Subject: Unmanned spraying helicopter for our rental fleet

Hello,

We rent farm machinery to rice and vegetable growers. We want an unmanned helicopter that sprays crops under a pilot at the field's edge. Fields are wet, tracks are narrow and crews change every week, so expect hard landings and rough handling. We would take 150 a year.

It should carry 16 litres of spray and hover with that load on a 30 °C day. We spray 8 litres per hectare at 15 km/h over a 7 m swath, with a narrower strip beside ditches. It should fly for half an hour, then be ready again within five minutes. Crews must change the spray containers without tools or spills.

Two people lift it on to the truck, so it may weigh 67 kg with the sprayer empty and no fuel. Our pilots' licences stop at 100 kg at take-off. The truck has 3.2 by 1.6 m of clear floor; main blades may come off for the journey. It takes off from tracks 3.5 m wide. One person should be able to roll it around the yard.

A fully laden, level landing at 1.2 m/s must leave nothing bent. A fault in the spraying equipment must never take away control of the aircraft, and the pilot must be able to stop the engine from a distance. The electrical system must be 12 V, like our trucks.

We can pay about €70,000 each. Please tell us plainly where you can't meet a figure.

Regards,
Fleet purchasing

**Design reasoning**

**What the brief loads on the machine**

The 67 kg target, 16 kg of spray and 4.4 kg of fuel make 87 kg. I size for 95 kg, or 932 N, to leave room for metal where the price calls for it. The other governing cases are a laden landing, blade pull at full speed and a hot hover.

**1. Lift from a 3.5 m track**

One 3.13 m rotor leaves 185 mm on each side of the track. At 30 °C, ideal hover power is 932 N × 7.2 m/s = 6.7 kW. At an assumed 60% rotor efficiency that becomes 11.2 kW. The tail adds about 1.6 kW, and gear losses bring the total to 13.4 kW.

A 2.6 m rotor would need 13.5 kW before tail and losses, which uses up the chosen 15.4 kW engine.

Batteries lose on mass. Half an hour takes 6.7 kWh, or about 34 kg of cells at 0.2 kWh/kg. The petrol tank holds about 5.8 litres, or 4.4 kg.

**2. Balance as the tanks empty**

The engine sits ahead of the mast and balances the boom. Both spray tanks stand abreast of the mast, at x = 0, so spraying doesn't shift the balance fore and aft. One large tank behind the mast would. If one outlet blocks, the full tank left on that side shifts it 8 × 310 / 87 = 29 mm sideways; the control that remains has to be worked out. The fuel tank is 248 mm behind it, and emptying it moves the balance by only 4.4 × 248 / 95 = 11 mm.

**3. From 6,300 rpm to 831 rpm**

A spur pair of 19:48 and a bevel pair of 15:45 give 7.58:1. A single bevel stage with the same pinion would need a crown wheel about 340 mm across, against 135 mm.

The engine gives 15,400 / 660 = 23 N m, or about 170 N m at the mast after losses. Three clutch shoes carry about 3 × (0.08 kg × 0.038 m × 660² − 225 N) × 0.3 × 0.06 m = 59 N m. A freewheel rated at 50 N m lets the rotors run on if the engine stops.

The engine stands on four rubber mounts. A pilot bearing between crankshaft and drum keeps the clutch centred while it shakes.

The gear case is investment-cast A356 with 4 mm walls, bored afterwards. Milling it from solid would start with about 14 kg of aluminium.

**4. A rotor head for 13 kN**

Two blades on a teetering hub need one main hinge and lie along a truck bed better than four. A stabiliser bar steadies the disc, so control doesn't rest on the gyros alone.

Spar and trailing edge weigh about 1.66 kg: 1.66 × 0.94 m × 87² = 11.8 kN, or about 13 kN with root, cuff, tip and grip. Each grip turns on two needle bearings, and a roller thrust bearing rated at 48 kN static takes the pull. The M10 retaining screw is the smallest section in tension, at 13,000 / 58 mm² = 224 MPa.

Lift over pull is 466 / 13,000, or 2.1°. The spindles are fixed at 1.5° of coning, which saves two hinges and leaves some bending in the roots. That bending, the screw's preload and the fatigue of screw, spindles and pinned roots must be worked out before release.

Rubber pads damp the teeter, and solid lips stop it at 6°. The blade tips then still pass about 200 mm above the boom, but only √(258² + 260²) − 270 = 96 mm from the tail rotor's disc, and nearer with pitch. How far the blades can bend down is still to be calculated.

**5. Control force**

Three servos tilt and lift the swashplate. At 16° of pitch each blade tries to flatten with about 2.8 N m. Through the 62 mm horn and the 37:59 mixing lever, both blades put about 57 N on the swashplate. If one servo carried all of it on its 30 mm horn, it would need 1.7 N m before friction; it is rated at 4 N m. The same type of servo also works the tail and the throttle.

**6. Driving and steering the tail**

A toothed belt runs through the boom. A 20 mm tube shaft over the same 1.67 m would whirl near 1,100 rpm, while the tail turns at 4,990. It would need at least two steady bearings.

Hover needs 129 N m / 1.815 m = 71 N of tail thrust. That puts the blades at a lift coefficient of about 0.75, so yaw reserve in a hard climb is small. Tail blades a third wider must bring it down to 0.75 / 1.33 = 0.56, or 0.56 × 170 / 129 = 0.74 at the engine's full torque. Their drag, their pull on the grips and their flattening moment, which grows about 1.33³ = 2.4 times and loads servo and pushrod, have to be worked out.

The boom is two pressed 5052 shells, 1.2 mm thick and welded. Carbon laminate would be lighter but costs hand lay-up on every unit. It would also grow less than the aluminium pushrod: over the boom's 1,165 mm and 40 K the difference is about 1.1 mm, which the bellcrank turns into 1.5 mm of the tail slider's ±6 mm.

**7. Blades that the price allows**

For the same reason, the main blade is an extruded 6063 spar with an extruded ASA trailing edge. The solid nose brings the centre of mass close to the pitch axis. Three 6 mm pins and adhesive join the spar to a milled 7075 root. One bolt holds each blade, which lifts off for transport.

**8. Landing, lifting and rolling**

Each leg bow is one 35 × 12 mm 7075 bar, bent cold to keep its temper. At a bolt hole it keeps (35 − 6.6) × 12² / 6 = 682 mm³, or 341 N m at 500 MPa. By hand estimate, the two bows then store about 105 J. The landing brings ½ × 95 × 1.2² = 68 J while the rotor still carries the weight.

Wheels on the skid noses hang 21 mm clear and touch when the tail is raised about 11°. Lifting at the boom's end takes about 150 N.

**9. Spraying and changing tanks**

The dose works out at 1.4 L/min; the pump gives 2 L/min. Valves choose two spinning atomisers, 1.34 m apart sideways, or a centre nozzle for strips. Each arm is bolted through its inner end. At the outer saddle, where it bends most, a U-bolt holds it without a hole.

Each HDPE tank has room for over 9 litres. Two thumb nuts free its stay, and a latch releases its self-closing outlet.

**10. Faults that must stay in the sprayer**

Sprayer and flight controls have separate 15 A fuses, switch poles and boards. The ignition runs only while the flight processor holds it on, so the transmitter can stop the engine. Gyros, compass and satellite receiver help hold an even speed.

**How it is made, at 150 a year**

- Frame: 5052 sheet, laser cut and folded at a 2.5 mm inside radius; joined with rivets and clinch nuts.
- Head block, hub, seesaw and levers: milled 7075, with inside corners to suit a cutter.
- Mast and layshaft: turned 42CrMo4, with ground bearing seats. Spur gears and input shaft: hobbed, hardened and ground 16MnCr5.
- Side covers: ASA sheet formed over a plug with 3° of draft. At 1.4 m long, injection moulds would cost too much for this volume.
- Fins, console, scoop and tail blades: moulded. Vents, grille and fairings: sintered PA12.
- Spray and fuel tanks: rotomoulded.
- Exhaust: welded 304, with a shield 5 mm above the pipes.
- Bought: engine, radiator, servos, bevel gears, bearings, belt, pump, atomisers and electrical units.

**Order of assembly**

1. Floor, power box, battery, frame, legs and skids; then pump, valves and spray arms.
2. Gearbox, built on the bench; then engine and clutch, exhaust and radiator.
3. Boom with its tail case, belt and tension roller.
4. Flight electronics, fuel tank, swashplate and mast cap; then the head, which the cap can't pass.
5. Covers, tail blades, spray tanks and main blades.
Cables and hoses go in before the covers close them off. Cables follow the frame, through grommets. Leads of the aerials on boom and tail run inside the boom; spray hoses follow the arms.

For service, the grille comes off first, then each spray tank's carrier, which two M8 screws hold; a latch screw and a vent screw then free the side cover behind it. Belt tension is felt through a plugged 14 mm hole in the boom.

**Check against the brief**

- 16 litres: met for volume. Hover at 30 °C: to be tested; it needs 13.4 of the engine's nominal 15.4 kW, and hot air takes some of that margin.
- 67 kg dry: missed. The estimate is 74.6 kg; the metal boom and blades, chosen for price, are part of the excess. Two people will feel it. 7.6 kg, and as much again as the rotor brake and a larger generator add, must come out, first with a carbon boom, a carbon pushrod to match its growth and carbon main blades, then part by part through the whole machine; the savings, the added price and the lighter blades' coning have to be worked out. Until then a third person must help to lift it, at 74.6 / 3 = 25 kg each.
- 100 kg at take-off: to be weighed; estimate 95 kg.
- Truck floor: met, 2.92 × 1.43 m with the tail rotor level, main blades off and stabiliser bar fore and aft.
- 3.5 m track: met, 3.13 m.
- Half an hour: to be tested; about 44 minutes at 0.45 kg/kWh. Five-minute turnround: to be tested; it needs only fuel and spray.
- Dose: met for pump flow. Swath and strip width: to be tested.
- Tank change without tools: met, though the thumb nuts leave only about 20 mm for fingers beside the cover; if gloved hands can't turn them, the stays need quick-release clips. Freedom from spills: to be tested.
- Landing at 1.2 m/s: to be tested, once the shock on skids, tank carriers and frame is worked out.
- Wet fields and rough handling: to be tested; servos and switches are sealed, and the board boxes' lids bedded in silicone.
- Rolling by one person: to be tested; the lift at the tail is about 150 N if the balance lies near the mast.
- Separate circuits, remote engine stop and 12 V: met in the layout; fault response to be tested.
- €70,000: not costed. The formed covers serve it; carbon in place of the pressed boom and extruded blades will add to the price.

Other weak spots: the radiator has no fan, so long idling on the ground may overheat the engine; the heat balance must show whether it needs one. Flight and spraying together draw about 15 A, all that the generator gives, and 18.5 A at peaks; a larger generator, with a regulator to match, must keep the battery charged. There is no rotor brake, so crews must wait for the blades to stop. One must be fitted on the gearbox side of the freewheel, and locked off unless the machine stands on the ground with the ignition off; its torque, heat and added mass have to be worked out.

To Fleet purchasing: the model that follows doesn't yet have the lighter structure, the wider tail blades, the larger generator or the rotor brake. We won't release it for your crews until the brake, the generator and the tail blades are in and proven, and the weight is down to your 67 kg.

design.py (build123d, millimetres) builds the pieces and their assembly, and ends with product, the parts list, where each made piece names the folder of its shop programs. Part 1 of 5:

FILE: design.py
"""Petrol crop-spraying helicopter: teetering two-blade rotor with stabiliser bar, belt-driven tail rotor, two side tanks."""
import math
from bisect import bisect
from contextlib import contextmanager
from functools import cache, partial
from itertools import accumulate

from build123d import *

# x runs forward from the mast, y to the left, z up from the skids.

# ---------------------------------------------------------------- sizes

TIGHT, TIGHT_12, TIGHT_8, SNUG = 0.012, 0.011, 0.008, 0.02  # a k5 or m5 journal over its bearing's bore (large, 12 and 8 mm); an N7 seat under its outer ring
SLIP, BOND, DRIVE_FIT = 0.04, 0.03, 0.03  # off a shaft that parts slide on; the gap that retaining compound fills; the interference under a gear, or of an R6 seat round a needle cup
BUSH_SEAT, TEETER_SEAT = 6.98, 11.98  # reamed seats of pressed bushes

# Landing gear
LEG_X, LEG_Y, LEG_WIDTH, LEG_T, LEG_BOLT_Y = (-240, 210), 350, 35, 12, 55
SKID_D, SKID_WALL, SKID_ENDS, SKID_Z, SADDLE_T = 20, 1.5, (-400, 375), (10, 116), 3
SKID_Y = LEG_Y - LEG_T / 2 - SADDLE_T - SKID_D / 2
SKID_SADDLE, ARM_SADDLE, HOOP_SADDLE = (18, 5), (28, 2.5), (15, 3.5)  # width, and height of the lips
WHEEL_D, WHEEL_WIDTH, WHEEL_X, WHEEL_PLATE_T = 84, 22, 432, 5

# Frame, above the covers' lower edge
SHEET, FRAME_Y, FLANGE = 2.5, 90, 26
FRAME_OUT = FRAME_Y + SHEET
FLOOR_Z, DECK_Z, SHELF_Z, BEARER_Z = 292, 500, 590, 440
FLOOR_X, DECK_X, SHELF_X, BEARER_X, BULKHEAD_Z = (-300, 235), (-503, -95), (-503, -120), (270, 428), (462, 585)
FIX = 17  # from a channel's back to the holes in its flanges
FLOOR_RIVETS, DECK_RIVETS, SHELF_SCREWS, BULKHEAD_RIVETS = (-285, -160, -35, 90, 220), (-470, -350, -230, -110), (-485, -330, -140), (492, 530, 570)

# Engine and clutch
CRANK_Z, ENGINE_X, CYLINDER_X, MOUNT_Y, MOUNT_H = 530, (234, 478), 378, 68, 20
DRUM_X, DRUM_BORE, CLUTCH_BACK, SHOE_T, LIP_H, LINING_T, SHOE_SEAT, SHOE_TRAVEL = 148, 120, 232, 16, 6, 3, 28, 1
TORSION_SEAT = 31.92  # the aluminium hub still grips its steel bush at 100 C
CARB, COOLANT_SENSOR = (335, 630), (346, 66, 574)
CARB_SCREWS = [(CARB[0] + 16 * j, 28 * j) for j in (-1, 1)]
# Exhaust
PIPE_D, PIPE_Y, PIPE_R, PORT_Z, PORT_BOLT = 35, 55, 50, 470, 26
MUFFLER, MUFFLER_D, MUFFLER_HALF, SILENCER_Z, SILENCER_D, SILENCER_HALF, STUB_D = (305, 310), 127, 140, 201, 63.5, 90, 25
PIPE = [(CYLINDER_X, 0, PORT_Z), (CYLINDER_X, 0, 375), (532, 0, 375), (532, 0, 275), (330, 0, 275)]
TAILPIPE_Y, BAFFLE_Y, SHIELD_X, SHIELD_Y, SHIELD_T, SHIELD_GAP, SHIELD_POSTS = 60, 25, (424, 560), 84, 1.2, 5, (433, 465)
RADIATOR, RADIATOR_TILT, RADIATOR_BOLTS, GRILLE_POSTS = (590, 604), 35, (-35, 35), (-80, 40)
RADIATOR_STUBS = ((95, -45), (-95, 45))  # the pump draws from the lower tank; the upper one takes the inlet and keeps an air space

# Main gearbox
SPUR_MODULE, PINION_TEETH, WHEEL_TEETH, TAKE_OFF_TEETH, SPUR_X, BACKLASH = 2, 19, 48, 24, (103, 121), 0.12
BEVEL_MODULE, BEVEL_TEETH, CROWN_TEETH, BEVEL_FACE = 3, 15, 45, 20
LAY_Z, TAKE_OFF_Y = CRANK_Z + SPUR_MODULE * (PINION_TEETH + WHEEL_TEETH) / 2, SPUR_MODULE * (PINION_TEETH + TAKE_OFF_TEETH) / 2
CASE_Z, CASE_ROOM, CASE_WALL, CASE_X, CASE_TOP, CASE_FOOT = 575, (148, 146, 20), 4, (-78, 84), 664, 480
CASE_FLANGE, PLATE_T, CASE_EARS, EAR_Z = (179, 177, 30), 16, (-52, 52), 497
CASE_BOLTS = [(i * y, CASE_Z + j * z) for y, z in ((83, 40), (40, 82)) for i in (-1, 1) for j in (-1, 1)]
CASE_DOWELS = [(-83, CASE_Z), (83, CASE_Z)]
TOWER_BOLT_R, TOWER_TOP, SUMP_BOLT_R, SERVO_DECK_T = 38, 775, 31, 3
SIGHT_GLASS, BREATHER, SPEED_SENSOR, PLUG_L = (-56, 568), (50, 625), (-38, 626), 10
MAST_D, MAST_Z, CROWN_BORE, CROWN_Z, MAST_SHOULDER_R = 25, (468, 1030), 22, (506, 572), 0.8
PINION_BORE, SEAL_SLEEVE_D, MESH_SHIM, SHOULDER_R = 17, 25, 0.5, 1.5
HUB_LAND, HUB_STEP = 0.5, 3  # a spur gear's hub meets the bearing's inner ring on a short land, and steps up behind it to cover the keyway
KEY_4, KEY_5, KEY_6 = (4, 2.5, 1.8), (5, 3, 2.3), (6, 3.5, 2.8)  # DIN 6885: width, depth in the shaft, depth in the hub

# Rotor head
# The collective runs 7.9 degrees each way from MID_PITCH; a full load hovers at 10.5. The blades cone 1.6 degrees empty and 2.1 laden
ROTOR_R, AZIMUTH, MID_PITCH, CONING, UNDERSLING = 1565, -7, 8, 1.5, 2
HUB_Z, HUB_SIZE, HUB_WINDOW, BLOCK, BLOCK_FOOT, DAMPER_T = 985, (60, 168, 30), (40.6, 112), (40, 50), 951, 8
TEETER_TILT, STOP_LIP, DAMPER_L, DAMPER_SQUEEZE = 6, 2.8, 40, 0.5
GRIP_Y, GRIP_END, BLADE_BOLT_Y, GRIP_FLAT, HORN_SCREWS, HORN_R = 94, 212, 192, 21, (110, 123), 62
SPINDLE_D, SPINDLE_END, SPINDLE_COLLAR, SPINDLE_FLATS, ROOT_T, FORK_D, FORK_FLATS = 20, 154, (30, 8), 27, 35, 56, 50
BOLT_DRAW = 1  # a washer holds each blade bolt's shoulder so far back from its nut, which then squeezes the fork on the blade's root
NEEDLE_BEARING, BLADE_THRUST, END_FLOAT = (26, 12), (35, 10), 0.1  # HK2012 and 81104: outside diameter and width
CHORD, BLADE_T, CUFF_Y, BLADE_Y, TIP_T, SPAR, TANG_PINS = 130, 17, 246, 320, 10, (26, 10), (345, 375, 405)
SPAR_BACK, SKIN_LAP, BLADE_SKIN, BLADE_WEBS = 47.5, 10, 1, (52, 78)  # behind the nose
BAR_Z, BAR_D, BAR_R, PADDLE_X, PADDLE_CHORD, PADDLE_T, BAR_END, PADDLE_PIN = 1050, 8, 660, 425, 90, 14, 520, 470
PADDLE_WEIGHT, PADDLE_WEIGHT_AT, PADDLE_CELL, PADDLE_SLEEVE_D = (8, 190), 13.5, (465, 648), 10.4
SEESAW, SEESAW_TILT, MIXER_PIVOT, MIXER_OUTPUT, MIXER_INPUT, BAR_ARM_R, BAR_ARM_PIN, FORK_TOP = (24, 17.9, 10), 15, 92, 55, 33, 42, 29.5, 1070
WASHOUT_Z, WASHOUT_ARM, SLIDER, GUIDE_PIN_Y = 895, (-36, 58), (37.8, 48, 24), 18
SWASH_Z, SWASH_UPPER_R, SWASH_LOWER_R, SWASH_DROP, SCISSOR_FEET = 835, 49, 53, 18, [(-86, 0), (-62, 0)]
LEVER_T, BALL_STAND, BALL_OVER, ROD_END_L, ROD_IN, JAM_NUT_T = 6, 7, 4, 20, 8, 2
SERVO_HORN, SERVO_INNER_HOLE, SERVO_H, SERVO_HOLES, SERVO_HOLE_Y, SERVO_FEET = 30, 14, 28, (-21, 55), (-10, 10), ((-22, -33), (56, -33))
SERVO_Z = CASE_TOP + SERVO_DECK_T + SERVO_H

# Boom and tail
BOOM = [(-535, 111, 522), (-560, 111, 522), (-1675, 50, 583), (-1700, 50, 583)]  # x, radius, height of the centre
BOOM_WALL, BOOM_RING_T, GUIDE_X, BOOM_BOLTS, PLUG_SCREW_X = 1.2, 14, -1110, [(y, z) for y in (-70, 70) for z in (480, 564)], -1690
PLUG_SEAT, TAIL_RING_L, AERIAL_X, AERIAL_GLAND_Y, INSPECTION_X, INSPECTION_D = 94, 24, -1565, 10, -1570, 14
TAIL_X, TAIL_Z, TAIL_R, TAIL_HUB, TAIL_AZIMUTH, TAIL_PITCH = -1815, 600, 270, 97, 118, 5
CHEEK_Y, CHEEK_T, CHEEK_SCREW_Z, FOOT_Z, FOOT_SCREWS = 15, 10, 12, (540, 552), ((-10, 546), (10, 546))
SPIDER_Z, TAIL_BALL, TAIL_FLAT, TAIL_BOLT, SLIDE_PIN, TAIL_SLIDE, RING_Z, RING_DROP, BELLCRANK = 55, 25, 12, 62, 69, 6, 38, 28, (35, 25)
TAIL_ROOT, TAIL_BUSH_D, TAIL_FORK = (34, 4.4), 12, 16
SPIDER_FACE, BELLCRANK_EYE_R, BELLCRANK_RACE = 9.5, 8, (12, 5.25)
PULLEY_TEETH, BELT_PITCH, BELT_WIDTH, ANGLE_BOX_X, ROLLER, ROLLER_D = 28, 5, 15, -149, (-210, 523), 32  # HTD 5M
PULLEY_R = PULLEY_TEETH * BELT_PITCH / math.tau - 0.57
GUARD = [(-1762, 0, FOOT_Z[1]), (-1762, 0, 512), (-1888, 0, 294), (-1932, 0, 294)]
GUARD_D, GUARD_R = 14, 32
UPPER_WHIP, LOWER_WHIP = ((-1806, 64), (-30, 0, 530)), ((-1782, 64), (470, 14, -287))  # foot, way to the tip
COMPASS_X, COMPASS_Z, COMPASS_GLAND = -865, 432, (-935, 10, 449)

# Skin. Rows: x, half width, keel, crown, height of the widest line, fullness below and above it
SKIN, SKIN_DRAFT, SKIN_Z, SEAM = 2.2, 3, (405, 775), 0.3
COVER = [(-650, 108, 410, 735, 548, 2.2, 3.2), (-535, 120, 400, 748, 549, 2.3, 3), (-440, 139, 380, 758, 550, 2.6, 2.8), (-340, 158, 368, 772, 550, 2.9, 2.7),
         (-220, 172, 366, 790, 550, 3, 2.6), (-60, 178, 366, 799, 548, 3, 2.6), (100, 178, 368, 796, 545, 3, 2.6), (250, 174, 372, 782, 540, 3, 2.7),
         (400, 162, 384, 753, 530, 3, 2.9), (500, 149, 397, 717, 522, 3, 3.1), (600, 130, 412, 664, 510, 3, 3.2), (700, 104, 431, 590, 495, 3, 3.2),
         (760, 82, 446, 533, 484, 2.8, 2.8), (782, 64, 457, 505, 480, 2.6, 2.6), (790, 48, 465, 491, 478, 2.5, 2.5)]
BULGE = [(170, 160, 462, 622, 545, 2.5, 2.5), (250, 182, 450, 630, 542, 2.5, 2.5), (330, 195, 444, 626, 536, 2.5, 2.5), (400, 198, 444, 612, 528, 2.5, 2.5),
         (450, 188, 450, 597, 521, 2.5, 2.5), (490, 165, 458, 580, 516, 2.5, 2.5), (530, 128, 468, 560, 513, 2.5, 2.5)]
BLISTER = [(200, 118, 690, 742, 721, 2, 2.3), (270, 144, 680, 744, 718, 2, 2.3), (330, 148, 674, 740, 712, 2, 2.3), (380, 138, 670, 732, 705, 2, 2.3), (440, 105, 666, 716, 696, 2, 2.3)]
# Rows up the z axis: z, half width, then front, back and widest place as distances behind the mast
TURRET = [(765, 97, -142, 275, 10, 2.6, 2.1), (800, 92, -116, 200, 10, 2.6, 2.2), (835, 85, -98, 130, 5, 2.6, 2.3), (862, 77, -80, 84, 0, 2.5, 2.4)]
FIN = [(548, 27, 1715, 1876, 1810, 2, 2.2), (610, 24, 1650, 1893, 1812, 1.8, 2.1), (645, 21, 1690, 1903, 1820, 1.8, 2), (685, 18, 1738, 1915, 1838, 1.9, 2),
       (750, 13, 1804, 1935, 1872, 2, 2), (812, 10, 1866, 1955, 1912, 2, 2), (828, 7, 1888, 1955, 1922, 2, 2)]
FIN_SLEEVE = [(-1600, 56.6, 579), (-1670, 53, 583), (-1740, 53, 585), (-1810, 48, 592), (-1860, 36, 596), (-1884, 18, 598)]
FIN_WALL, CAP_TOP = 2, 853
CONSOLE_EDGE = [(-335, 795), (-424, 680, 20), (-596, 680), (-626, 625)]
LOWER_EDGE = [(-535, 487), (-392, 472, 60), (-312, 405), (-250, 353)]
GRILLE_EDGE = [(735, 590), (705, 570, 12), (640, 626, 400), (560, 678, 400), (468, 719, 12), (460, 760)]
VENT, VENT_SIZE, LATCH, PLUG_SLOT, CAP_POST_X = (-220, 560), (215, 120), (100, 611), (418, 526), 200
BOOM_FAIRING = [(560, -672, 100), (679.5, -612, 79)]  # z, rear end, half width
CONSOLE_POSTS, FAIRING_SCREWS = ((-480, -55), (-480, 55)), ((-502, 466), (-400, 445))
FUEL_TANK, FUEL_TANK_X, FUEL_TANK_R, FILLER_D, FILLER_TOP, TANK_WALL, STRAP_Y, FITTING_THREAD = (195, 230, 155), -248, 42, 50, 822, 2.5, 55, 12

# Sprayer
TANK_Y, TANK_Z, TANK_STRAIGHT, NECK_D, NECK_LIP, NECK_TOP, TANK_CAP_D = 310, 275, 84, 184, 246, 272, 200
TANK_SIDE = [(0, 0, 0), (88, 0, 42), (113, 105, 240), (101, 208, 42), (0, 216, 0)]
RAIL_Y, RAIL_Z, RAIL_X, RAIL_SIZE, POST_X = 185, 385, (-440, 245), 20, (-225, 200)
HOOP_D, HOOP_R, HOOP_X, HOOP_TOP, TRAY_T, TRAY_BOLTS, STAY_Z = 16, 45, 135, 692, 4, (275, 345), 490
WASHER_M5 = (5.3, 10, 1)  # ISO 7089
STAY_D, CRADLE_Y, CRADLE_H, NECK_RING_H, NECK_PITCH = 6, 73.3, 17, 24, 6
HOOP_Y, HOOP_FOOT = RAIL_Y + (RAIL_SIZE + HOOP_D) / 2 + SADDLE_T, TANK_Z - TRAY_T - HOOP_D / 2
HOOP = [(-HOOP_X, 365, HOOP_FOOT), (-HOOP_X, HOOP_Y, HOOP_FOOT), (-HOOP_X, HOOP_Y, 570), (-98, HOOP_Y, HOOP_TOP)]
HOOP += [(-x, y, z) for x, y, z in HOOP[::-1]]
ARM_X, ARM_D, ARM_R, ARM_BOLTS, SPRAY_Y, SPRAY_Z, SPRAY_TILT = {-1: -200, 1: 170}, 14, 45, (25, 72), 670, 116, 30
ARM_Z, GUARD_PLATE_BOLTS = FLOOR_Z - SADDLE_T - ARM_D / 2, (-425, -375)
U_BOLT_R = (ARM_D + 5) / 2  # to the middle of each leg
LANCE, LANCE_D, LANCE_L, UNIT_FOOT, PUMP_SCREWS, VALVE_X = (-170, 0), 14, 118, 7, [(x, y) for x in (-70, -12) for y in (-50, 50)], (-125, 126)
LAMP_X, LAMP_D, LAMP_SCREWS, LAMP_ARM_SCREWS = (-615, -410), 72, (-560, -450), ((-280, -20), (-280, 20))

# Electrics
BOX, BOX_ROOM, BOX_LEDGE, BOX_EAR, BOX_MOUNT_H = (120, 70, 30), (104, 62), 8, 67, 10
BOARD, BOARD_T, BOARD_R, BOARD_HOLES, LID_SCREWS, LID_GLANDS = (100, 58), 1.6, 4, (45, 24), (56, 28), (-22, 22)
FLIGHT_BOX, POWER_BOX, BATTERY, BATTERY_X = (-285, 48), (-85, 0), (87, 150, 93), 75
GLAND_D, DECK_GLAND_D, UNIT_SCREWS, RECEIVER_X, RECEIVER_Y = 25, 36, 42, (-285, -175), -58
SIDE_UNITS = [(side, x, 440) for x in (-165, 170) for side in (-1, 1)]


# ---------------------------------------------------------------- sketches and features

X, Y, Z = Vector(1, 0, 0), Vector(0, 1, 0), Vector(0, 0, 1)
SIDES = (-1, 1)
PITCH = {3: 0.5, 4: 0.7, 5: 0.8, 6: 1.0, 8: 1.25, 10: 1.5, 12: 1.75, 16: 2.0, 20: 2.5}
CLEAR = {3: 3.4, 4: 4.5, 5: 5.5, 6: 6.6, 8: 9.0, 10: 11.0}
CLINCH = {4: (5.4, 7.9), 5: (6.4, 8.7)}  # a clinch nut's hole and body
CUT, KEEP = Mode.SUBTRACT, Mode.INTERSECT


def polar(r, angle):
    return r * math.cos(math.radians(angle)), r * math.sin(math.radians(angle))


def ring_of(r, count, first=0):
    return [polar(r, first + 360 * k / count) for k in range(count)]


def corners(a, b):
    return [(i * a, j * b) for i in SIDES for j in SIDES]


def disc(d, u=0, v=0):
    return Face(Wire.make_circle(d / 2, Plane((u, v, 0))))


def oval(length, height, u=0, v=0):
    return Face(Wire([Edge.make_ellipse(length / 2, height / 2, Plane((u, v, 0)))]))


def rounded_path(points, radii, closed=False):
    """Straight lines through the points, each corner turned with its radius."""
    points, stops = [Vector(p) for p in points], []
    for k, (p, r) in enumerate(zip(points, radii)):
        if not r or not closed and k in (0, len(points) - 1):
            stops.append((p, None, p))
            continue
        a, b = (points[k - 1] - p).normalized(), (points[(k + 1) % len(points)] - p).normalized()
        half = math.acos(a.dot(b)) / 2
        stops.append((p + a * (r / math.tan(half)), p + (a + b).normalized() * (r / math.sin(half) - r), p + b * (r / math.tan(half))))
    edges = []
    for k, (start, crown, end) in enumerate(stops):
        if crown is not None:
            edges.append(Edge.make_three_point_arc(start, crown, end))
        following = stops[(k + 1) % len(stops)][0]
        if (closed or k < len(stops) - 1) and (following - end).length > 1e-4:
            edges.append(Edge.make_line(end, following))
    return Wire(edges)


def outline(points, r=0):
    """A polygon of (u, v) or (u, v, corner radius)."""
    return Face(rounded_path([p[:2] for p in points], [p[2] if len(p) > 2 else r for p in points], closed=True))


def rect(u0, v0, u1, v1, r=0):
    return outline([(u0, v0), (u1, v0), (u1, v1), (u0, v1)], r)


def centred(length, width, r=0, u=0, v=0):
    return rect(u - length / 2, v - width / 2, u + length / 2, v + width / 2, r)


def hull(*circles):
    """The outline that a band takes round circles (u, v, r), listed anticlockwise; it passes inside those with a negative r."""
    touch = []
    for a, b in zip(circles, circles[1:] + circles[:1]):
        span = Vector(b[0] - a[0], b[1] - a[1])
        out = span.normalized().rotate(Axis.Z, -math.degrees(math.acos((a[2] - b[2]) / span.length)))
        touch.append((Vector(a[:2]) + out * a[2], Vector(b[:2]) + out * b[2]))
    edges = []
    for (a, b), (c, _) in zip(touch, touch[1:] + touch[:1]):
        edges += [Edge.make_line(a, b), Edge.make_tangent_arc(b, b - a, c)]
    return Face(Wire(edges))


def pad(sketch, start, end, axis="z", mode=Mode.ADD):
    """Extrudes a sketch between two heights: drawn in x y along z, in x z along y, or in y z along x."""
    plane, way = {"z": (Plane.XY, Z), "y": (Plane.XZ, Y), "x": (Plane.YZ, X)}[axis]
    extrude(Pos(way * start) * plane.location * sketch, end - start, dir=way, mode=mode)


def pocket(sketch, start, end, axis="z"):
    pad(sketch, start, end, axis, CUT)


def at(point, z_way=Z, x_way=None):
    """The place whose z points along z_way."""
    z_way = Vector(z_way).normalized()
    x_way = Vector(x_way) if x_way is not None else (Y if abs(z_way.X) > 0.9 else X)
    return Plane(point, x_dir=x_way - z_way * x_way.dot(z_way), z_dir=z_way).location


def spun(points, place=Location(), mode=Mode.ADD):
    """Revolves a half section of (r, z) or (r, z, corner radius) about the z of place."""
    revolve(place * Plane.XZ.location * outline(points), Axis(place.position, Plane(place).z_dir), mode=mode)


def stepped(start, steps, edge, inside=False):
    """Half section of steps (diameter, z where it ends), with each exposed edge chamfered."""
    points, sign = [], -1 if inside else 1
    for k, (d, end) in enumerate(steps):
        begin = steps[k - 1][1] if k else start
        before, after = [edge if not 0 <= n < len(steps) else min(edge, sign * (d - steps[n][0]) / 2) for n in (k - 1, k + 1)]
        points += [(d / 2 - sign * before, begin), (d / 2, begin + before)] if before > 0 else [(d / 2, begin)]
        points += [(d / 2, end - after), (d / 2 - sign * after, end)] if after > 0 else [(d / 2, end)]
    return [(0, start), *[p for k, p in enumerate(points) if not k or math.dist(p, points[k - 1]) > 1e-6], (0, steps[-1][1])]


def shaft(start, *steps, edge=0.5, place=Location()):
    spun(stepped(start, steps, edge), place)


def bore(start, *steps, edge=0.4, place=Location()):
    spun(stepped(start, steps, edge, inside=True), place, CUT)


def stub(point, way, d, length, mode=Mode.ADD):
    add(Solid.make_cylinder(d / 2, length, Plane(at(point, way))), mode=mode)


def hole(point, way, d, depth):
    stub(point, way, d, depth, CUT)


def blind(point, way, d, depth, core=None, beyond=0):
    """A drilled hole with its point; core is the tap drill, which goes on beyond the thread."""
    r, end = (core or d) / 2, depth + beyond
    spun([(0, 0), (d / 2, 0), (d / 2, depth), *([(r, depth), (r, end)] if beyond else []), (0, end + r * math.tan(math.radians(20)))], at(point, way), CUT)


def tapped(point, way, m, depth, pitch=None):
    pitch = pitch or PITCH[m]
    blind(point, way, m, depth, round(m - pitch + 0.01, 1), 2 * pitch)


def holes(points, d, start, end, axis="z"):
    for u, v in points:
        pocket(disc(d, u, v), start, end, axis)


def tube(points, r, d, wall=0):
    """Tube or rod bent through the points."""
    path = rounded_path(points, [r] * len(points))
    section = disc(d) - disc(d - 2 * wall) if wall else disc(d)
    sweep(at(points[0], Vector(points[1]) - Vector(points[0])) * section, path)


def folded(points, t, r):
    """Section of a sheet whose middle runs through the points, with inner bend radius r."""
    points, sides = [Vector(p) for p in points], []
    ways = [(b - a).normalized() for a, b in zip(points, points[1:])]
    for side in SIDES:
        row = []
        for k, p in enumerate(points):
            a, b = ways[max(k - 1, 0)], ways[min(k, len(ways) - 1)]
            mitre, turn = Z.cross(a + b).normalized(), a.cross(b).Z * side
            q = p + mitre * (side * t / 2 / mitre.dot(Z.cross(a)))
            row.append((q.X, q.Y, 0 if abs(turn) < 1e-6 else r if turn > 0 else r + t))
        sides.append(row)
    return outline(sides[0] + sides[1][::-1])


def creases(part, least=20):
    """The edges at which two faces meet in a sharp inside corner."""
    sides, found = {}, []
    for face in part.faces():
        for edge in face.edges():
            sides.setdefault(edge, []).append(face)
    for edge, faces in sides.items():
        a, b = (face.normal_at(edge @ 0.5) for face in (faces[0], faces[-1]))
        if a.get_angle(b) > least and part.is_inside(edge @ 0.5 + (a - b).normalized() * 0.2):
            found.append(edge)
    return found


def keyseat(d, key, start, end):
    """DIN 6885 seat on the +x side of a shaft."""
    width, depth, _ = key
    pocket(centred(width, end - start, width / 2, 0, (start + end) / 2), d / 2 - depth, d, "x")


def keyway(d, key, start, end):
    """DIN 6885 keyway on the +x side of a bore."""
    width, _, depth = key
    pocket(rect(0, -width / 2, d / 2 + depth, width / 2), start, end)


def gear_outline(module, teeth):
    """Involute teeth of 20 degrees; one is centred on +x."""
    pitch = module * teeth / 2
    base, root, tip = pitch * math.cos(math.radians(20)), pitch - 1.25 * module, pitch + module
    roll = lambda r: math.tan(math.acos(min(base / r, 1))) - math.acos(min(base / r, 1))
    half = lambda r: math.degrees((math.pi * module / 2 - BACKLASH) / (2 * pitch) + roll(pitch) - roll(r))
    radii = [max(base, root) + (tip - max(base, root)) * f for f in (0, 0.1, 0.3, 0.6, 1)]
    edges, step = [], 360 / teeth
    for a in (k * step for k in range(teeth)):
        rise, fall = [polar(r, a - half(r)) for r in radii], [polar(r, a + half(r)) for r in radii[::-1]]
        feet = polar(root, a + half(root)), polar(root, a + step - half(root))
        edges += [Edge.make_spline([Vector(p) for p in rise]), Edge.make_three_point_arc(rise[-1], polar(tip, a), fall[0]), Edge.make_spline([Vector(p) for p in fall])]
        edges += [Edge.make_three_point_arc(feet[0], polar(root, a + step / 2), feet[1])]
        if root < base:
            edges += [Edge.make_line(fall[-1], feet[0]), Edge.make_line(feet[1], polar(base, a + step - half(base)))]
    return Face(Wire(edges))


def half_depth(chord, thick, behind):
    """Of a symmetric NACA section with a blunt trailing edge, so far behind its nose."""
    s = behind / chord
    return 5 * thick * (0.2969 * math.sqrt(s) - 0.126 * s - 0.3516 * s**2 + 0.2843 * s**3 - 0.1036 * s**4) + 0.6 * s


def aerofoil(chord, thick, count=24):
    """The upper side from nose to trailing edge, as (distance behind the nose, half thickness)."""
    return [(s, half_depth(chord, thick, s)) for s in (chord * (1 - math.cos(math.pi * k / count)) / 2 for k in range(count + 1))]


def wing_section(chord, thick, nose):
    """The nose points to +u."""
    upper = [(nose - s, h) for s, h in aerofoil(chord, thick)]
    skin = Edge.make_spline([Vector(p) for p in upper[::-1] + [(u, -h) for u, h in upper[1:]]])
    return Face(Wire([skin.trim(0, 0.5), skin.trim(0.5, 1), Edge.make_line(skin @ 1, skin @ 0)]))


# ---------------------------------------------------------------- sculpted skins


def row_at(rows, x):
    """The row at x, on curves that pass through the given rows and never overshoot them."""
    rates = [[(v - u) / (b[0] - a[0]) for u, v in zip(a, b)] for a, b in zip(rows, rows[1:])]
    slopes = [rates[0], *([2 * p * q / (p + q) if p * q > 0 else 0 for p, q in zip(a, b)] for a, b in zip(rates, rates[1:])), rates[-1]]
    k = min(max(bisect([r[0] for r in rows], x) - 1, 0), len(rows) - 2)
    h = rows[k + 1][0] - rows[k][0]
    t = (x - rows[k][0]) / h
    return [(1 + 2 * t) * (1 - t) ** 2 * a + t * (1 - t) ** 2 * h * p + t * t * (3 - 2 * t) * b + t * t * (t - 1) * h * q
            for a, b, p, q in zip(rows[k], rows[k + 1], slopes[k], slopes[k + 1])]


def skin_points(row, root, draft):
    """(y, z) from the keel round the +y side to the crown. The section leans in by draft and runs back to y = root."""
    _, half, z0, z1, mid, n_low, n_high = row
    lean, quarters = math.tan(math.radians(draft)), []
    for high, n in ((z0 - mid, n_low), (z1 - mid, n_high)):
        fine = [(y := half * math.sin(t) ** (2 / n), mid + high * (1 - min(lean * y / abs(high), 0.5 * y / half)) * max(math.cos(t), 0) ** (2 / n)) for t in (k * math.pi / 400 for k in range(201))]
        fine = [(root, mid + high - math.copysign(lean, high) * root), *fine[1:]]
        run = [0, *accumulate(math.hypot((b[0] - a[0]) / half, (b[1] - a[1]) / high) for a, b in zip(fine, fine[1:]))]
        spots = [(bisect(run, s := run[-1] * k / 10) - 1, s) for k in range(10)]
        quarters.append([tuple(a + (b - a) * (s - run[i]) / (run[i + 1] - run[i]) for a, b in zip(fine[i], fine[i + 1])) for i, s in spots])
    return [*quarters[0], (half, mid), *quarters[1][::-1]]


def half_section(rows, x, wall, root, draft, last):
    """The section at x, or the one that lies wall inside the skin."""
    curve = lambda x: skin_points(row_at(rows, min(x, last)), root, draft)
    spline = lambda points: Edge.make_spline([Vector(x, y, z) for y, z in points], parameters=list(range(len(points))))
    points = curve(x)
    if wall:
        skin, near = spline(points), [(curve(x + wall * math.sin(a)), wall * math.cos(a)) for a in (math.pi * k / 16 for k in range(-8, 9))]
        ways = [skin.tangent_at(Vector(x, *p)) for p in points]
        depths = [max(w - (q[k][0] - p[0]) * t.Z + (q[k][1] - p[1]) * t.Y for q, w in near) for k, (p, t) in enumerate(zip(points, ways))]
        points = [(y - d * t.Z, z + d * t.Y) for (y, z), t, d in zip(points, ways, depths)]
        points[0], points[-1] = (root - 1, points[0][1]), (root - 1, points[-1][1])
    return Wire([spline(points), Edge.make_line((x, *points[-1]), (x, *points[0]))])


def half_body(rows, wall=0.0, root=-1.0, draft=0.0, nose=False, count=14, place=Location()):
    """The +y half of a smooth body through rows (x, half width, z0, z1, z of the widest line, fullness below, fullness above).
    With wall it is the room inside; nose closes it at the last row."""
    first, last = rows[0][0], rows[-1][0] - wall * nose
    stations = [last - (last - first) * (1 - k / count) ** (2 if nose else 1) for k in range(count + 1)]
    return Solid.make_loft([place * half_section(rows, x, wall, root, draft, rows[-1][0] if nose else math.inf) for x in stations])


def both_sides(half):
    half = half.split(Plane.XZ, Keep.BOTTOM)
    return half.fuse(half.mirror(Plane.XZ))


# ---------------------------------------------------------------- parts list and assembly line

PIECES, MAKERS, PLACES, BODIES = {}, {}, {}, {"frame": []}
JOINS, JOINTS, LOOPS, DRIVES, STOPS, ORDER = [], [], [], [], [], []
BENCH = {"place": Location(), "body": "frame", "steps": ORDER}
AL_5052, AL_6061, AL_7075 = "aluminium 5052-H32", "aluminium 6061-T6", "aluminium 7075-T6"
CR_MO, GEAR_STEEL, STAINLESS = "alloy steel 42CrMo4", "case-hardening steel 16MnCr5", "stainless steel 304"
BLACK, ANODISED, WHITE, RED, GOLD, DARK = "#1b1c1f paint", "black anodised", "#f1f0ea paint", "#d8261c paint", "#c9a23c paint", "#1d1e22 plastic"


def listed(name, entry):
    def enter(make):
        PIECES[name], MAKERS[name] = entry, cache(make)
        return make
    return enter


def made(name, material, finish, **more):
    return listed(name, {"folder": name.lower().replace(" ", "_").replace("-", "_"), "material": material, "finish": finish, **more})


def bought(name, what, finish=None, **more):
    return listed(name, {"bought": what, **({"finish": finish} if finish else {}), **more})


def thread(d, start, way, length, male=False, pitch=None):
    return {"male": male, "d": d, "pitch": pitch or PITCH[d], "from": list(start), "to": list(Vector(start) + Vector(way) * length)}


def copies(name):
    return [place * MAKERS[name]() for place in PLACES[name]]


def world(point):
    return [round(v, 4) for v in (BENCH["place"] * Pos(Vector(point))).position]


def heading(way):
    return [round(v, 6) for v in Plane(BENCH["place"]).from_local_coords(Vector(way)) - BENCH["place"].position]


@contextmanager
def within(place=Location(), body=None):
    """What is put meanwhile is placed in that frame, and moves with that body."""
    before = dict(BENCH)
    BENCH.update(place=before["place"] * place, body=body or before["body"])
    yield
    BENCH.update(place=before["place"], body=before["body"])


def step(names, way=Z, travel=300, **words):
    """way: where it comes from, or a list of moves from its place outward."""
    how = {"path": [heading(v) for v in way]} if isinstance(way, list) else {"from": heading(way), "travel": travel} if way is not None else {}
    BENCH["steps"].append({"put": names, **how, **words})


@contextmanager
def group(name, way=Z, travel=300):
    """What is put meanwhile is built aside, and goes in as one."""
    outer, BENCH["steps"] = BENCH["steps"], []
    yield
    inner, BENCH["steps"] = BENCH["steps"], outer
    outer.append({"group": name, "steps": inner})
    step(["@" + name], way, travel)


def copy(name, place=Location(), body=None, **joins):
    PLACES.setdefault(name, []).append(BENCH["place"] * place)
    label = f"{name}-{len(PLACES[name])}"
    BODIES.setdefault(body or BENCH["body"], []).append(label)
    JOINS.extend([label, other, how] for how, others in joins.items() for other in ([others] if isinstance(others, str) else others))
    return label


def put(name, place=Location(), way=Z, travel=300, body=None, **joins):
    step([label := copy(name, place, body, **joins)], way, travel)
    return label


def joint(name, kind, on, point, axis, limits=None, **words):
    """The joint and the body that it moves have one name."""
    JOINTS.append({"name": name, "type": kind, "on": on, "moves": name, "at": world(point), "axis": heading(axis), **({"range": limits} if limits else {}), **words})


# ---------------------------------------------------------------- standard parts

# Screws, studs and plain nuts are set with threadlocker, which has no join of its own here

SCREW_HEAD = {"cap": ("ISO4762", {3: 5.5, 4: 7, 5: 8.5, 6: 10, 8: 13, 10: 16}, 1.0), "button": ("ISO7380", {3: 5.7, 4: 7.6, 5: 9.5, 6: 10.5, 8: 14}, 0.55)}
LOCK_NUT = {4: (7, 3.2, 5), 5: (8, 4.7, 6.2), 6: (10, 5.2, 7), 8: (13, 6.8, 9.2), 10: (16, 8.4, 11.4)}
BEARINGS = {"688": (8, 16, 5), "6001": (12, 28, 8), "6004": (20, 42, 12), "6005": (25, 47, 12), "6203": (17, 40, 12), "6204": (20, 47, 14), "6205": (25, 52, 15),
            "6802": (15, 24, 5), "6810": (50, 65, 7), "6003": (17, 35, 10), "NJ203": (17, 40, 12), "NJ204": (20, 47, 14)}
BEARING_KINDS = {"6810": "sealed ball bearing", "NJ203": "cylindrical roller bearing", "NJ204": "cylindrical roller bearing"}


def hexagon(flats):
    return outline(ring_of(flats / math.sqrt(3), 6))


def make_screw(kind, m, length):
    head, high = SCREW_HEAD[kind][1][m] / 2, SCREW_HEAD[kind][2] * m
    top = [(head, 0.9 * high), (head - 0.1 * m, high)] if kind == "cap" else [(head, 0.45 * high, 0.3 * high), (0.42 * m, high)]
    with BuildPart() as screw:
        spun([(0, -length), (0.38 * m, -length), (m / 2, 0.12 * m - length), (m / 2, 0), (head, 0), *top, (0, high)])
        pocket(hexagon(0.8 * m if kind == "cap" else 0.62 * m), 0.45 * high, high)
    return screw.part


def make_nut(m, flats, high, collar=0):
    with BuildPart() as nut:
        pad(hexagon(flats), 0, high)
        if collar:
            shaft(high - 1, (0.94 * flats, collar), edge=0.7)
        hole((0, 0, 0), Z, m, 20)
    return nut.part


def make_ring(inside, outside, width, edge=0.0):
    with BuildPart() as ring:
        shaft(0, (outside, width), edge=edge)
        if inside:
            bore(0, (inside, width), edge=edge)
    return ring.part


def make_key(width, length):
    with BuildPart() as key:
        pad(centred(width, length, width / 2), 0, width, "x")
    return key.part


def standard(name, what, make, finish=None, **more):
    if name not in PIECES:
        bought(name, what, finish, **more)(make)
    return name


def screws(kind, m, length, points, out, body=None, travel=None):
    """out: the way that the heads look."""
    name = standard(f"{kind.title()} screw M{m}x{length}", f"{SCREW_HEAD[kind][0]} M{m}x{length}", partial(make_screw, kind, m, length))
    step(labels := [copy(name, at(p, out), body) for p in points], out, travel or length + 5)
    return labels


def nuts(m, points, out, way=None):
    name = standard(f"Lock nut M{m}", f"ISO10511 M{m}", partial(make_nut, m, *LOCK_NUT[m]))
    step([copy(name, at(p, out)) for p in points], way or out, 2 * m + 4)


def bolts(kind, m, length, points, out, grip, nut_way=None):
    screws(kind, m, length, points, out)
    nuts(m, [Vector(p) - Vector(out) * grip for p in points], -Vector(out), nut_way)


def make_clinch_nut(m):
    with BuildPart() as nut:
        shaft(-0.9, (CLINCH[m][0], 0), (CLINCH[m][1], 2), edge=0)
        holes([(0, 0)], m, -1, 2)
    return nut.part


def clinch(m, points, out, sheet):
    """out: the side of the sheet that the nuts stand on, away from their screws' heads."""
    name = standard(f"Clinch nut M{m}", f"CLINCH M{m}", partial(make_clinch_nut, m))
    step([copy(name, at(p, out), press=sheet) for p in points], out, 10)


def jam_nut(m, place, way, body=None):
    put(standard(f"Jam nut M{m}", f"ISO4035 M{m}", partial(make_nut, m, LOCK_NUT[m][0], m / 2)), place, way, 30, body)


def make_grommet(d, t):
    with BuildPart() as ring:
        shaft(-2, (d + 2, 0), (d, t), (d + 5, t + 2.5), edge=0)
        holes([(0, 0)], d - 6, -2, t + 3)
    return ring.part


def grommet(d, t, point, sheet):
    name = standard(f"Grommet {d}x{t:g}", f"rubber grommet for a {d} mm hole in {t:g} mm sheet, bore {d - 6}", partial(make_grommet, d, t), "black rubber", material="rubber EPDM")
    put(name, Pos(point), Z, 20, snap=sheet)


def shaft_nut(point, out):
    put(standard("Shaft nut", "ISO4035 M16x1.5", partial(make_nut, 16, 24, 8)), at(point, out), out, 30)


def dowel(d, length, middle, way, press, travel=None, **joins):
    name = standard(f"Dowel {d}x{length}", f"ISO2338 {d}x{length}", partial(make_ring, 0, d, length, 0.1 * d))
    return put(name, at(Vector(middle) - Vector(way) * (length / 2), way), way, travel or length + 20, press=press, **joins)


def key(d, size, start, end):
    """A parallel key in the seat on the +x side of a shaft along z."""
    name = standard(f"Key {size[0]}x{end - start}", f"parallel key DIN 6885 A {size[0]}x{size[0]}x{end - start}", partial(make_key, size[0], end - start), "steel", material="steel C45")
    return put(name, Pos(d / 2 - size[1], 0, (start + end) / 2), X, 20)


def bearing(number, point, out, housing, journal, inner_body, outer_body=None, travel=60, fit="press"):
    """Goes in against out, until its face is at the point."""
    d, outside, width = BEARINGS[number]
    split, what = d + 0.32 * (outside - d), f"{BEARING_KINDS[number]} {number}, {d} x {outside} x {width}" if number in BEARING_KINDS else f"BEARING {number}"
    inner = standard(f"Bearing {number} inner", what, partial(make_ring, d, split, width, 0.3), "steel", material="bearing steel 100Cr6")
    outer = standard(f"Bearing {number} outer", what, partial(make_ring, split + 0.6, outside, width, 0.3), "steel", material="bearing steel 100Cr6")
    rings = [copy(inner, at(point, out), inner_body, **{fit: journal}), copy(outer, at(point, out), outer_body, **{fit: housing})]
    step(rings, out, travel)
    return rings


def shim(inside, outside, t, point, out, body=None):
    name = standard(f"Shim {inside}x{outside}x{t:g}", f"shim washer DIN 988 {inside} x {outside} x {t:g}", partial(make_ring, inside + 0.1, outside, t), "steel", material="steel C45")
    return put(name, at(point, out), out, 80, body)


def seal(inside, outside, point, out, housing, travel=60, rubber="NBR"):
    name = standard(f"Lip seal {inside}x{outside}", f"shaft seal DIN 3760 {inside} x {outside} x 7, {rubber}", partial(make_ring, inside, outside, 7, 0.3), "black rubber", material=f"rubber {rubber}")
    return put(name, at(point, out), out, travel, press=housing)


def thrust_bearing(kind, number, d, outside, width, point, out, housing_body, shaft_body, seat):
    what, half = f"{kind} thrust bearing {number}, {d} x {outside} x {width}", width / 2
    race = standard(f"Thrust {number} housing race", what, partial(make_ring, d + 0.6, outside, half, 0.3), "steel", material="bearing steel 100Cr6")
    washer = standard(f"Thrust {number} shaft race", what, partial(make_ring, d + 0.04, outside - 0.8, half), "steel", material="bearing steel 100Cr6")
    step([copy(race, at(point, out), housing_body, press=seat), copy(washer, at(Vector(point) + Vector(out) * half, out), shaft_body)], out, 100)


def make_tube_plug(d, bore_d):
    with BuildPart() as plug:
        shaft(-8, (bore_d + 0.3, 0), (d, 2))
    return plug.part


def tube_plug(d, wall, point, out, host):
    put(standard(f"Tube plug {d}x{wall:g}", f"end plug for tube {d} x {wall:g}", partial(make_tube_plug, d, d - 2 * wall), "black rubber", material="TPE"), at(point, out), out, 14, press=host)


@bought("Rivet", "RIVET 4x5")
def make_rivet():
    with BuildPart() as rivet:
        spun([(0, -7.4), (3.5, -7.4, 2.3), (3.5, -5), (2, -5), (2, 0), (3.5, 0), (3.5, 2.4, 2.3), (0, 2.4)])
    return rivet.part


@bought("Pivot bush", "flanged plain bush 5 x 7 x 7, bronze", "bronze", material="phosphor bronze")
def make_pivot_bush():
    with BuildPart() as bush:
        shaft(0, (10, 1), (7, 1 + LEVER_T), edge=0)
        hole((0, 0, 0), Z, 5.04, 8)
    return bush.part


def make_shoulder_screw(d, length, m, threaded, head, high):
    with BuildPart() as screw:
        shaft(-threaded, (m, 0), (d, length), (head, length + high), edge=0.2)
        pocket(hexagon(0.6 * d), length + 0.4 * high, length + high)
    return screw.part


def shoulder_screw(name, kind, d, length, m, threaded, head, high):
    bought(name, f"{kind} {d} x {length:.2g}, M{m} x {threaded}, class 12.9", "steel", material=CR_MO, threads=[thread(m, (0, 0, 0), -Z, threaded, True)])(
        partial(make_shoulder_screw, d, length, m, threaded, head, high))


shoulder_screw("Pivot screw", "precision shoulder screw", 5, LEVER_T + 1.2, 4, 5, 9, 3.5)
shoulder_screw("Wheel axle", "shoulder screw ISO 7379", 8, WHEEL_WIDTH + 3, 6, 11, 13, 5.5)
shoulder_screw("Blade bolt", "shoulder screw ISO 7379", 10, FORK_FLATS, 8, 13, 16, 7)
shoulder_screw("Tail blade bolt", "shoulder screw ISO 7379", 6, 2 * TAIL_FLAT + 1, 5, 9.5, 10, 4.5)
shoulder_screw("Teeter pin", "shoulder screw ISO 7379", 10, HUB_SIZE[0] + 0.2, 8, 13, 16, 7)

ROD_END = "rod end M4, 9.5 mm ball with spacer collar"


@bought("Rod end ball", ROD_END, "steel", material="bearing steel 100Cr6")
def make_rod_end_ball():
    with BuildPart() as ball:
        Sphere(4.75)
        pad(disc(5.6), -BALL_STAND, 0)
        pad(disc(20), -BALL_STAND, BALL_OVER, mode=KEEP)
        hole((0, 0, -10), Z, 4.05, 20)
    return ball.part


@bought("Rod end", ROD_END, BLACK, material=AL_7075, threads=[thread(4, (ROD_END_L, 0, 0), -X, 10)])
def make_rod_end():
    with BuildPart() as end:
        shaft(-2.25, (14.5, 2.25), edge=0.4)
        spun([(0, 5.5), (2, 5.5), (3.4, 10), (3.4, ROD_END_L), (0, ROD_END_L)], at((0, 0, 0), X))
        Sphere(4.78, mode=CUT)
        hole((ROD_END_L, 0, 0), -X, 4, 10)
    return end.part


def rod_end(centre, out, toward, on, link, way=None, jam=True):
    """out: the way that the ball's screw head looks. toward: the way of the shank, which a jam nut locks."""
    shank = Vector(toward).normalized()
    flat = Vector(out) - shank * Vector(out).dot(shank)
    if jam:
        jam_nut(4, at(Vector(centre) + shank * ROD_END_L, shank, flat.cross(shank)), -shank, link)
    step([copy("Rod end ball", at(centre, out), on), copy("Rod end", at(centre, flat, shank), link)], way or -shank, 30)


def stud(length, start, way, body=None, m=4):
    name = standard(f"Stud M{m}x{length}", f"ROD M{m}x{length}", partial(make_stud, m, length), "blackened steel")
    return put(name, at(start, -Vector(way)), way, 30, body)


def make_stud(m, length):
    with BuildPart() as rod:
        pad(disc(m), -length, 0)
    return rod.part


def ball_screw(end):
    centre, out, on = end
    screws("button", 4, 16, [Vector(centre) + Vector(out) * BALL_OVER], out, on)


def link(name, a, b, way, travel=100, swing=20, whole=True):
    """A rod with a rod end at each end. a, b: (ball's centre, way its screw head looks, body that carries it). Unless whole, b's is screwed on later."""
    span = Vector(b[0]) - Vector(a[0])
    along, length = span.normalized(), round(span.length - 2 * (ROD_END_L - ROD_IN))
    with group(name, way, travel):
        start = Vector(a[0]) + along * ((span.length - length) / 2)
        stud(length, start, along, name)
        jam = span.length > 2 * (ROD_END_L + JAM_NUT_T)
        rod_end(a[0], a[1], along, a[2], name, jam=jam)
        if whole:
            rod_end(b[0], b[1], -along, b[2], name, jam=jam)
    joint(name, "ball", a[2], a[0], along, [-swing, swing])
    LOOPS.append({"between": [name, b[2]], "type": "ball", "at": world(b[0]), "axis": heading(b[1])})


def lever(name, place, body, on):
    """A lever that turns about its z, on a bush and a shoulder screw; place lies on the face that it is screwed to."""
    with within(place):
        arm = put(name, Pos(0, 0, 1.1), Z, 40, body)
        put("Pivot bush", Pos(0, 0, 0.1), -Z, 20, body, press=arm)
        joint(body, "hinge", on, (0, 0, 4), Z, [-25, 25])
    return arm


def pivot_screw(place, on):
    with within(place):
        put("Pivot screw", Location(), Z, 20, on)


# ---------------------------------------------------------------- servos

SERVO = "sealed servo 12 V, 6 N m, metal gears 250:1, potentiometer"


@bought("Servo", SERVO, DARK, grams=270)
def make_servo():
    with BuildPart() as servo:
        pad(rect(-16, -16, 50, 16, 4), -62, -2)
        pad(rect(-26, -15, 60, 15, 3), -16, -12)
        pad(disc(20), -2, 0)
        holes([(x, y) for x in SERVO_HOLES for y in SERVO_HOLE_Y], CLEAR[4], -16, -12)
        hole((0, 0, 0), -Z, 8.06, 10)
    return servo.part


HORN_THREADS = [thread(4, (r, 0, 1 + LEVER_T), -Z, LEVER_T) for r in (SERVO_INNER_HOLE, SERVO_HORN)]


@bought("Servo horn", SERVO, "aluminium", grams=15, threads=HORN_THREADS)
def make_servo_horn():
    with BuildPart() as horn:
        pad(disc(8), -9.9, 1)
        pad(hull((0, 0, 8), (SERVO_HORN, 0, 4.5)), 1, 1 + LEVER_T)
        holes([(SERVO_INNER_HOLE, 0), (SERVO_HORN, 0)], 4, 1, 1 + LEVER_T)
    return horn.part


@made("Servo bracket", AL_5052, ANODISED)
def make_servo_bracket():
    face, foot = -16 - SHEET / 2, SHEET / 2 - SERVO_H
    with BuildPart() as bracket:
        pad(folded([(15, face), (foot, face), (foot, -40)], SHEET, SHEET), -28, 62, "x")
        pocket(rect(-16.5, -16.5, 50.5, 25, 2), -20, -14)
        holes([(x, y) for x in SERVO_HOLES for y in SERVO_HOLE_Y], CLEAR[4], -20, -14)
        holes(SERVO_FEET, CLEAR[4], -SERVO_H, SHEET - SERVO_H, "y")
    return bracket.part

def servo_frame(ball, out, length_way, horn_way, reach):
    """Where a servo lies whose horn holds a ball there; its bracket stands below it."""
    return at(Vector(ball) - Vector(horn_way) * reach - Vector(out) * (1 + LEVER_T + BALL_STAND), out, length_way)


def servo_stand(place):
    """The bracket's frame: the servo's own, or turned over about its middle."""
    return place if Plane(place).y_dir.Z > 0 else place * Pos(sum(SERVO_HOLES), 0, 0) * Rot(0, 0, 180)


def servo_feet(place):
    return [(servo_stand(place) * Pos(x, -SERVO_H, z)).position for x, z in SERVO_FEET]


def servo(name, place, horn_way, limits, way=Z):
    with group(name, way):
        put("Servo bracket", servo_stand(place))
        step(unit := [copy("Servo", place), copy("Servo horn", at(place.position, Plane(place).z_dir, horn_way), name)], Z, 60)
        with within(place):
            bolts("cap", 4, 12, [(x, y, -12) for x in SERVO_HOLES for y in SERVO_HOLE_Y], Z, 4 + SHEET)
            joint(name, "hinge", "frame", (0, 0, 0), Z, limits)
    screws("cap", 4, 8, [p + Z * SHEET for p in servo_feet(place)], Z)
    DRIVES.append({"joint": name, "by": unit, "rated": 4, "peak": 6, "speed": 200})


SWASH_BALLS = [Vector(*p, SWASH_Z - SWASH_DROP) for p in ring_of(SWASH_LOWER_R, 3)]
# ball, way of the output shaft, way of the horn
SWASH_SERVOS = {"left servo": (SWASH_BALLS[1], X, -Y), "right servo": (SWASH_BALLS[2], X, Y), "front servo": (SWASH_BALLS[0], -Y, -X)}
SWASH_SERVO_PLACES = {name: servo_frame((p.X, p.Y, SERVO_Z), out, -horn, horn, SERVO_HORN) for name, (p, out, horn) in SWASH_SERVOS.items()}
THROTTLE_SERVO, THROTTLE_Y = at((165, -74, SERVO_Z), -Y, X), -70
TAIL_SERVO_BALL = Vector(-415, -24, DECK_Z + SERVO_H + SERVO_INNER_HOLE)
TAIL_SERVO = servo_frame(TAIL_SERVO_BALL, Y, X, Z, SERVO_INNER_HOLE)


# ---------------------------------------------------------------- frame and landing gear

LEG_TOP = FLOOR_Z - LEG_T / 2
LEG = [(-LEG_Y, 0, 0), (-LEG_Y, 208, 130), (-205, LEG_TOP, 260)]  # y, z, bend radius
LEG += [(-y, z, r) for y, z, r in LEG[::-1]]
SKID = [(LEG_X[0] + 14, 0, SKID_Z[1]), (SKID_ENDS[0], 0, SKID_Z[1]), (SKID_ENDS[0], 0, SKID_Z[0]), (SKID_ENDS[1], 0, SKID_Z[0]), (SKID_ENDS[1], 0, SKID_Z[1]), (LEG_X[1] - 14, 0, SKID_Z[1])]
SKID_R, WHEEL_Z = (SKID_Z[1] - SKID_Z[0]) / 2, sum(SKID_Z) / 2
RADIATOR_PLACE = Pos(RADIATOR[0], 0, RADIATOR[1]) * Rot(0, RADIATOR_TILT, 0)
RADIATOR_HOLES = [(p.X, p.Z) for p in ((RADIATOR_PLACE * Pos(u, 0, 0)).position for u in RADIATOR_BOLTS)]
BULKHEAD_X = BOOM[0][0]
RIVETS = {"floor": [(x, FLOOR_Z + FIX) for x in FLOOR_RIVETS], "deck": [(x, DECK_Z - FIX) for x in DECK_RIVETS], "bulkhead": [(BULKHEAD_X + FIX, z) for z in BULKHEAD_RIVETS],
          "bearers": [(x + dx, BEARER_Z - FIX) for x in BEARER_X for dx in (-10, 10)]}
FUEL_STRAP_FEET = [(FUEL_TANK_X + i * (FUEL_TANK[0] / 2 + 17), j * STRAP_Y) for i in SIDES for j in SIDES]
BATTERY_FEET = [(BATTERY_X + i * (BATTERY[0] / 2 + 17), 0) for i in SIDES]
ANGLE_BOX_FEET = [(ANGLE_BOX_X + i * 36, TAKE_OFF_Y + j * 18.5) for i in SIDES for j in SIDES]
ROLLER_FEET = [(ROLLER[0] + i * 10, -24) for i in SIDES]
CABLE_WINDOW, FLOOR_HOLES = (-385, 50), ((-200, 45), (165, -45))
VALVE_FEET = [(x, i * UNIT_SCREWS) for x in VALVE_X for i in SIDES]
RECEIVER_FEET = [(x + i * UNIT_SCREWS, RECEIVER_Y) for x in RECEIVER_X for i in SIDES]
PLATE_NUTS = [*FAIRING_SCREWS, *((x + i * UNIT_SCREWS, z) for _, x, z in SIDE_UNITS[::2] for i in SIDES)]
VENT_SCREW = (VENT[0], VENT[1] - 8)
DOOR_TOP = FLOOR_Z + FLANGE + 108
BATTERY_DOOR = rect(BATTERY_X - 49, FLOOR_Z + FLANGE + 2, BATTERY_X + 49, DOOR_TOP, 8)  # the battery lifts over the floor's flange and slides out


def box_feet(centre):
    return [(centre[0] + x, centre[1] + y) for x, y in corners(BOX_EAR, 22)]


DECK_NUTS = [*box_feet(FLIGHT_BOX), *ROLLER_FEET, *RECEIVER_FEET, *((p.X, p.Y) for p in servo_feet(TAIL_SERVO))]


def channel(start, end, way):
    """A channel that fits between the side plates, with its back on z = 0 and its flanges pointing up (1) or down (-1)."""
    y, z = FRAME_Y - SHEET / 2, way * SHEET / 2
    pad(folded([(-y, way * FLANGE), (-y, z), (y, z), (y, way * FLANGE)], SHEET, SHEET), start, end, "x")


def flange_holes(places, way, d):
    holes([(x, way * FIX) for x in places], d, -FRAME_Y, FRAME_Y, "y")


@made("Side plate", AL_5052, BLACK)
def make_side_plate():
    edge = [(FLOOR_X[0], FLOOR_Z + 6), (FLOOR_X[1], FLOOR_Z + 6), (FLOOR_X[1], 412, 15), (460, 412, 20), (640, 562, 10), (628, 600), (556, 642), (470, 465, 20), (146, 478, 15),
            (LATCH[0] + 18, 625), (LATCH[0] - 14, 625), (80, 515, 15), (-100, 515, 15), (-122, SHELF_Z), (BULKHEAD_X + 2, SHELF_Z, 3), (BULKHEAD_X + 2, 458, 3), (-385, 428, 30), (FLOOR_X[0], 388, 15)]
    with BuildPart() as plate:
        pad(outline(edge, 6), 0, SHEET, "y")
        for window in (rect(-448, 507, -350, 556, 8), rect(-335, 507, -275, 556, 8), rect(-95, 405, 5, 465, 20), rect(-120, 335, 5, 380, 20), BATTERY_DOOR, outline([(490, 465), (595, 560), (550, 590)], 8)):
            pocket(window, 0, SHEET, "y")
        holes([p for points in RIVETS.values() for p in points], 4.1, 0, SHEET, "y")
        holes([*((x, EAR_Z) for x in CASE_EARS), *((x, RAIL_Z) for x in POST_X)], CLEAR[8], 0, SHEET, "y")
        holes(RADIATOR_HOLES, CLEAR[6], 0, SHEET, "y")
        holes([(x, SHELF_Z - FIX) for x in SHELF_SCREWS], CLEAR[5], 0, SHEET, "y")
        holes([LATCH], 5, 0, SHEET, "y")
        holes([(VENT[0] + i * 19, VENT[1] - 8) for i in SIDES], 16, 0, SHEET, "y")
        holes([VENT_SCREW], CLINCH[5][0], 0, SHEET, "y")
        holes(PLATE_NUTS, CLINCH[4][0], 0, SHEET, "y")
    return plate.part


@made("Floor", AL_5052, BLACK)
def make_floor():
    with BuildPart() as floor:
        channel(*FLOOR_X, 1)
        flange_holes(FLOOR_RIVETS, 1, 4.1)
        holes([(x, j * LEG_BOLT_Y) for x in LEG_X for j in SIDES], CLEAR[6], 0, SHEET)
        holes([(x, side * ARM_BOLTS[0]) for side, x in ARM_X.items()], CLEAR[5], 0, SHEET)
        holes([(x + i * U_BOLT_R, side * ARM_BOLTS[1]) for side, x in ARM_X.items() for i in SIDES], CLEAR[5], 0, SHEET)
        holes([*PUMP_SCREWS, *LAMP_ARM_SCREWS], CLEAR[5], 0, SHEET)
        holes([LANCE], CLEAR[8], 0, SHEET)
        holes([*box_feet(POWER_BOX), *BATTERY_FEET, *VALVE_FEET], CLINCH[4][0], 0, SHEET)
        holes(FLOOR_HOLES, GLAND_D, 0, SHEET)
    return floor.part


@made("Rear deck", AL_5052, BLACK)
def make_rear_deck():
    with BuildPart() as deck:
        channel(*DECK_X, -1)
        flange_holes(DECK_RIVETS, -1, 4.1)
        holes(ANGLE_BOX_FEET, CLEAR[5], -SHEET, 0)
        holes(DECK_NUTS, CLINCH[4][0], -SHEET, 0)
        holes([CABLE_WINDOW], DECK_GLAND_D, -SHEET, 0)
        pocket(centred(90, 50, 12, *FLIGHT_BOX), -SHEET, 0)
        pocket(centred(50, 130, 12, -473, 0), -SHEET, 0)
    return deck.part


@made("Tank shelf", AL_5052, BLACK)
def make_tank_shelf():
    with BuildPart() as shelf:
        channel(*SHELF_X, -1)
        flange_holes(SHELF_SCREWS, -1, CLINCH[5][0])
        holes(FUEL_STRAP_FEET, CLINCH[4][0], -SHEET, 0)
        holes(CONSOLE_POSTS, CLEAR[5], -SHEET, 0)
        pocket(centred(90, 80, 15, FUEL_TANK_X), -SHEET, 0)
        pocket(centred(70, 130, 15, -420), -SHEET, 0)
    return shelf.part


@made("Engine bearer", AL_5052, BLACK)
def make_engine_bearer():
    with BuildPart() as bearer:
        channel(-20, 20, -1)
        flange_holes((-10, 10), -1, 4.1)
        holes([(0, j * MOUNT_Y) for j in SIDES], CLEAR[8], -SHEET, 0)
    return bearer.part


@made("Bulkhead", AL_5052, BLACK)
def make_bulkhead():  # x runs down the frame, z forward
    with BuildPart() as bulkhead:
        channel(-BULKHEAD_Z[1], -BULKHEAD_Z[0], 1)
        flange_holes([-z for z in BULKHEAD_RIVETS], 1, 4.1)
        holes([(-z, y) for y, z in BOOM_BOLTS], CLEAR[6], 0, SHEET)
        pocket(rect(-576, -50, -490, 50, 12), 0, SHEET)
    return bulkhead.part


@made("Leg bow", AL_7075, WHITE)
def make_leg_bow():
    with BuildPart() as bow:
        sweep(at((0, -LEG_Y, 0)) * centred(LEG_WIDTH, LEG_T), rounded_path([(0, y, z) for y, z, _ in LEG], [r for *_, r in LEG]))
        holes([(0, z) for z in SKID_Z], CLEAR[6], -LEG_Y - LEG_T, LEG_Y + LEG_T, "y")
        holes([(0, j * LEG_BOLT_Y) for j in SIDES], CLEAR[6], FLOOR_Z - LEG_T, FLOOR_Z)
    return bow.part


@made("Skid", AL_6061, GOLD)
def make_skid():
    with BuildPart() as skid:
        tube(SKID, SKID_R, SKID_D, SKID_WALL)
        holes([(x, z) for x in LEG_X for z in SKID_Z], CLEAR[6], -SKID_D, SKID_D, "y")
    return skid.part


def make_saddle(d, m, width, lip):
    with BuildPart() as saddle:
        pad(centred(26, width, 3), 0, SADDLE_T + lip)
        hole((-15, 0, SADDLE_T + d / 2), X, d, 30)
        hole((0, 0, 0), Z, CLEAR[m], d)
    return saddle.part


@made("Skid saddle", "PA12", DARK)
def make_skid_saddle():
    return make_saddle(SKID_D, 6, *SKID_SADDLE)
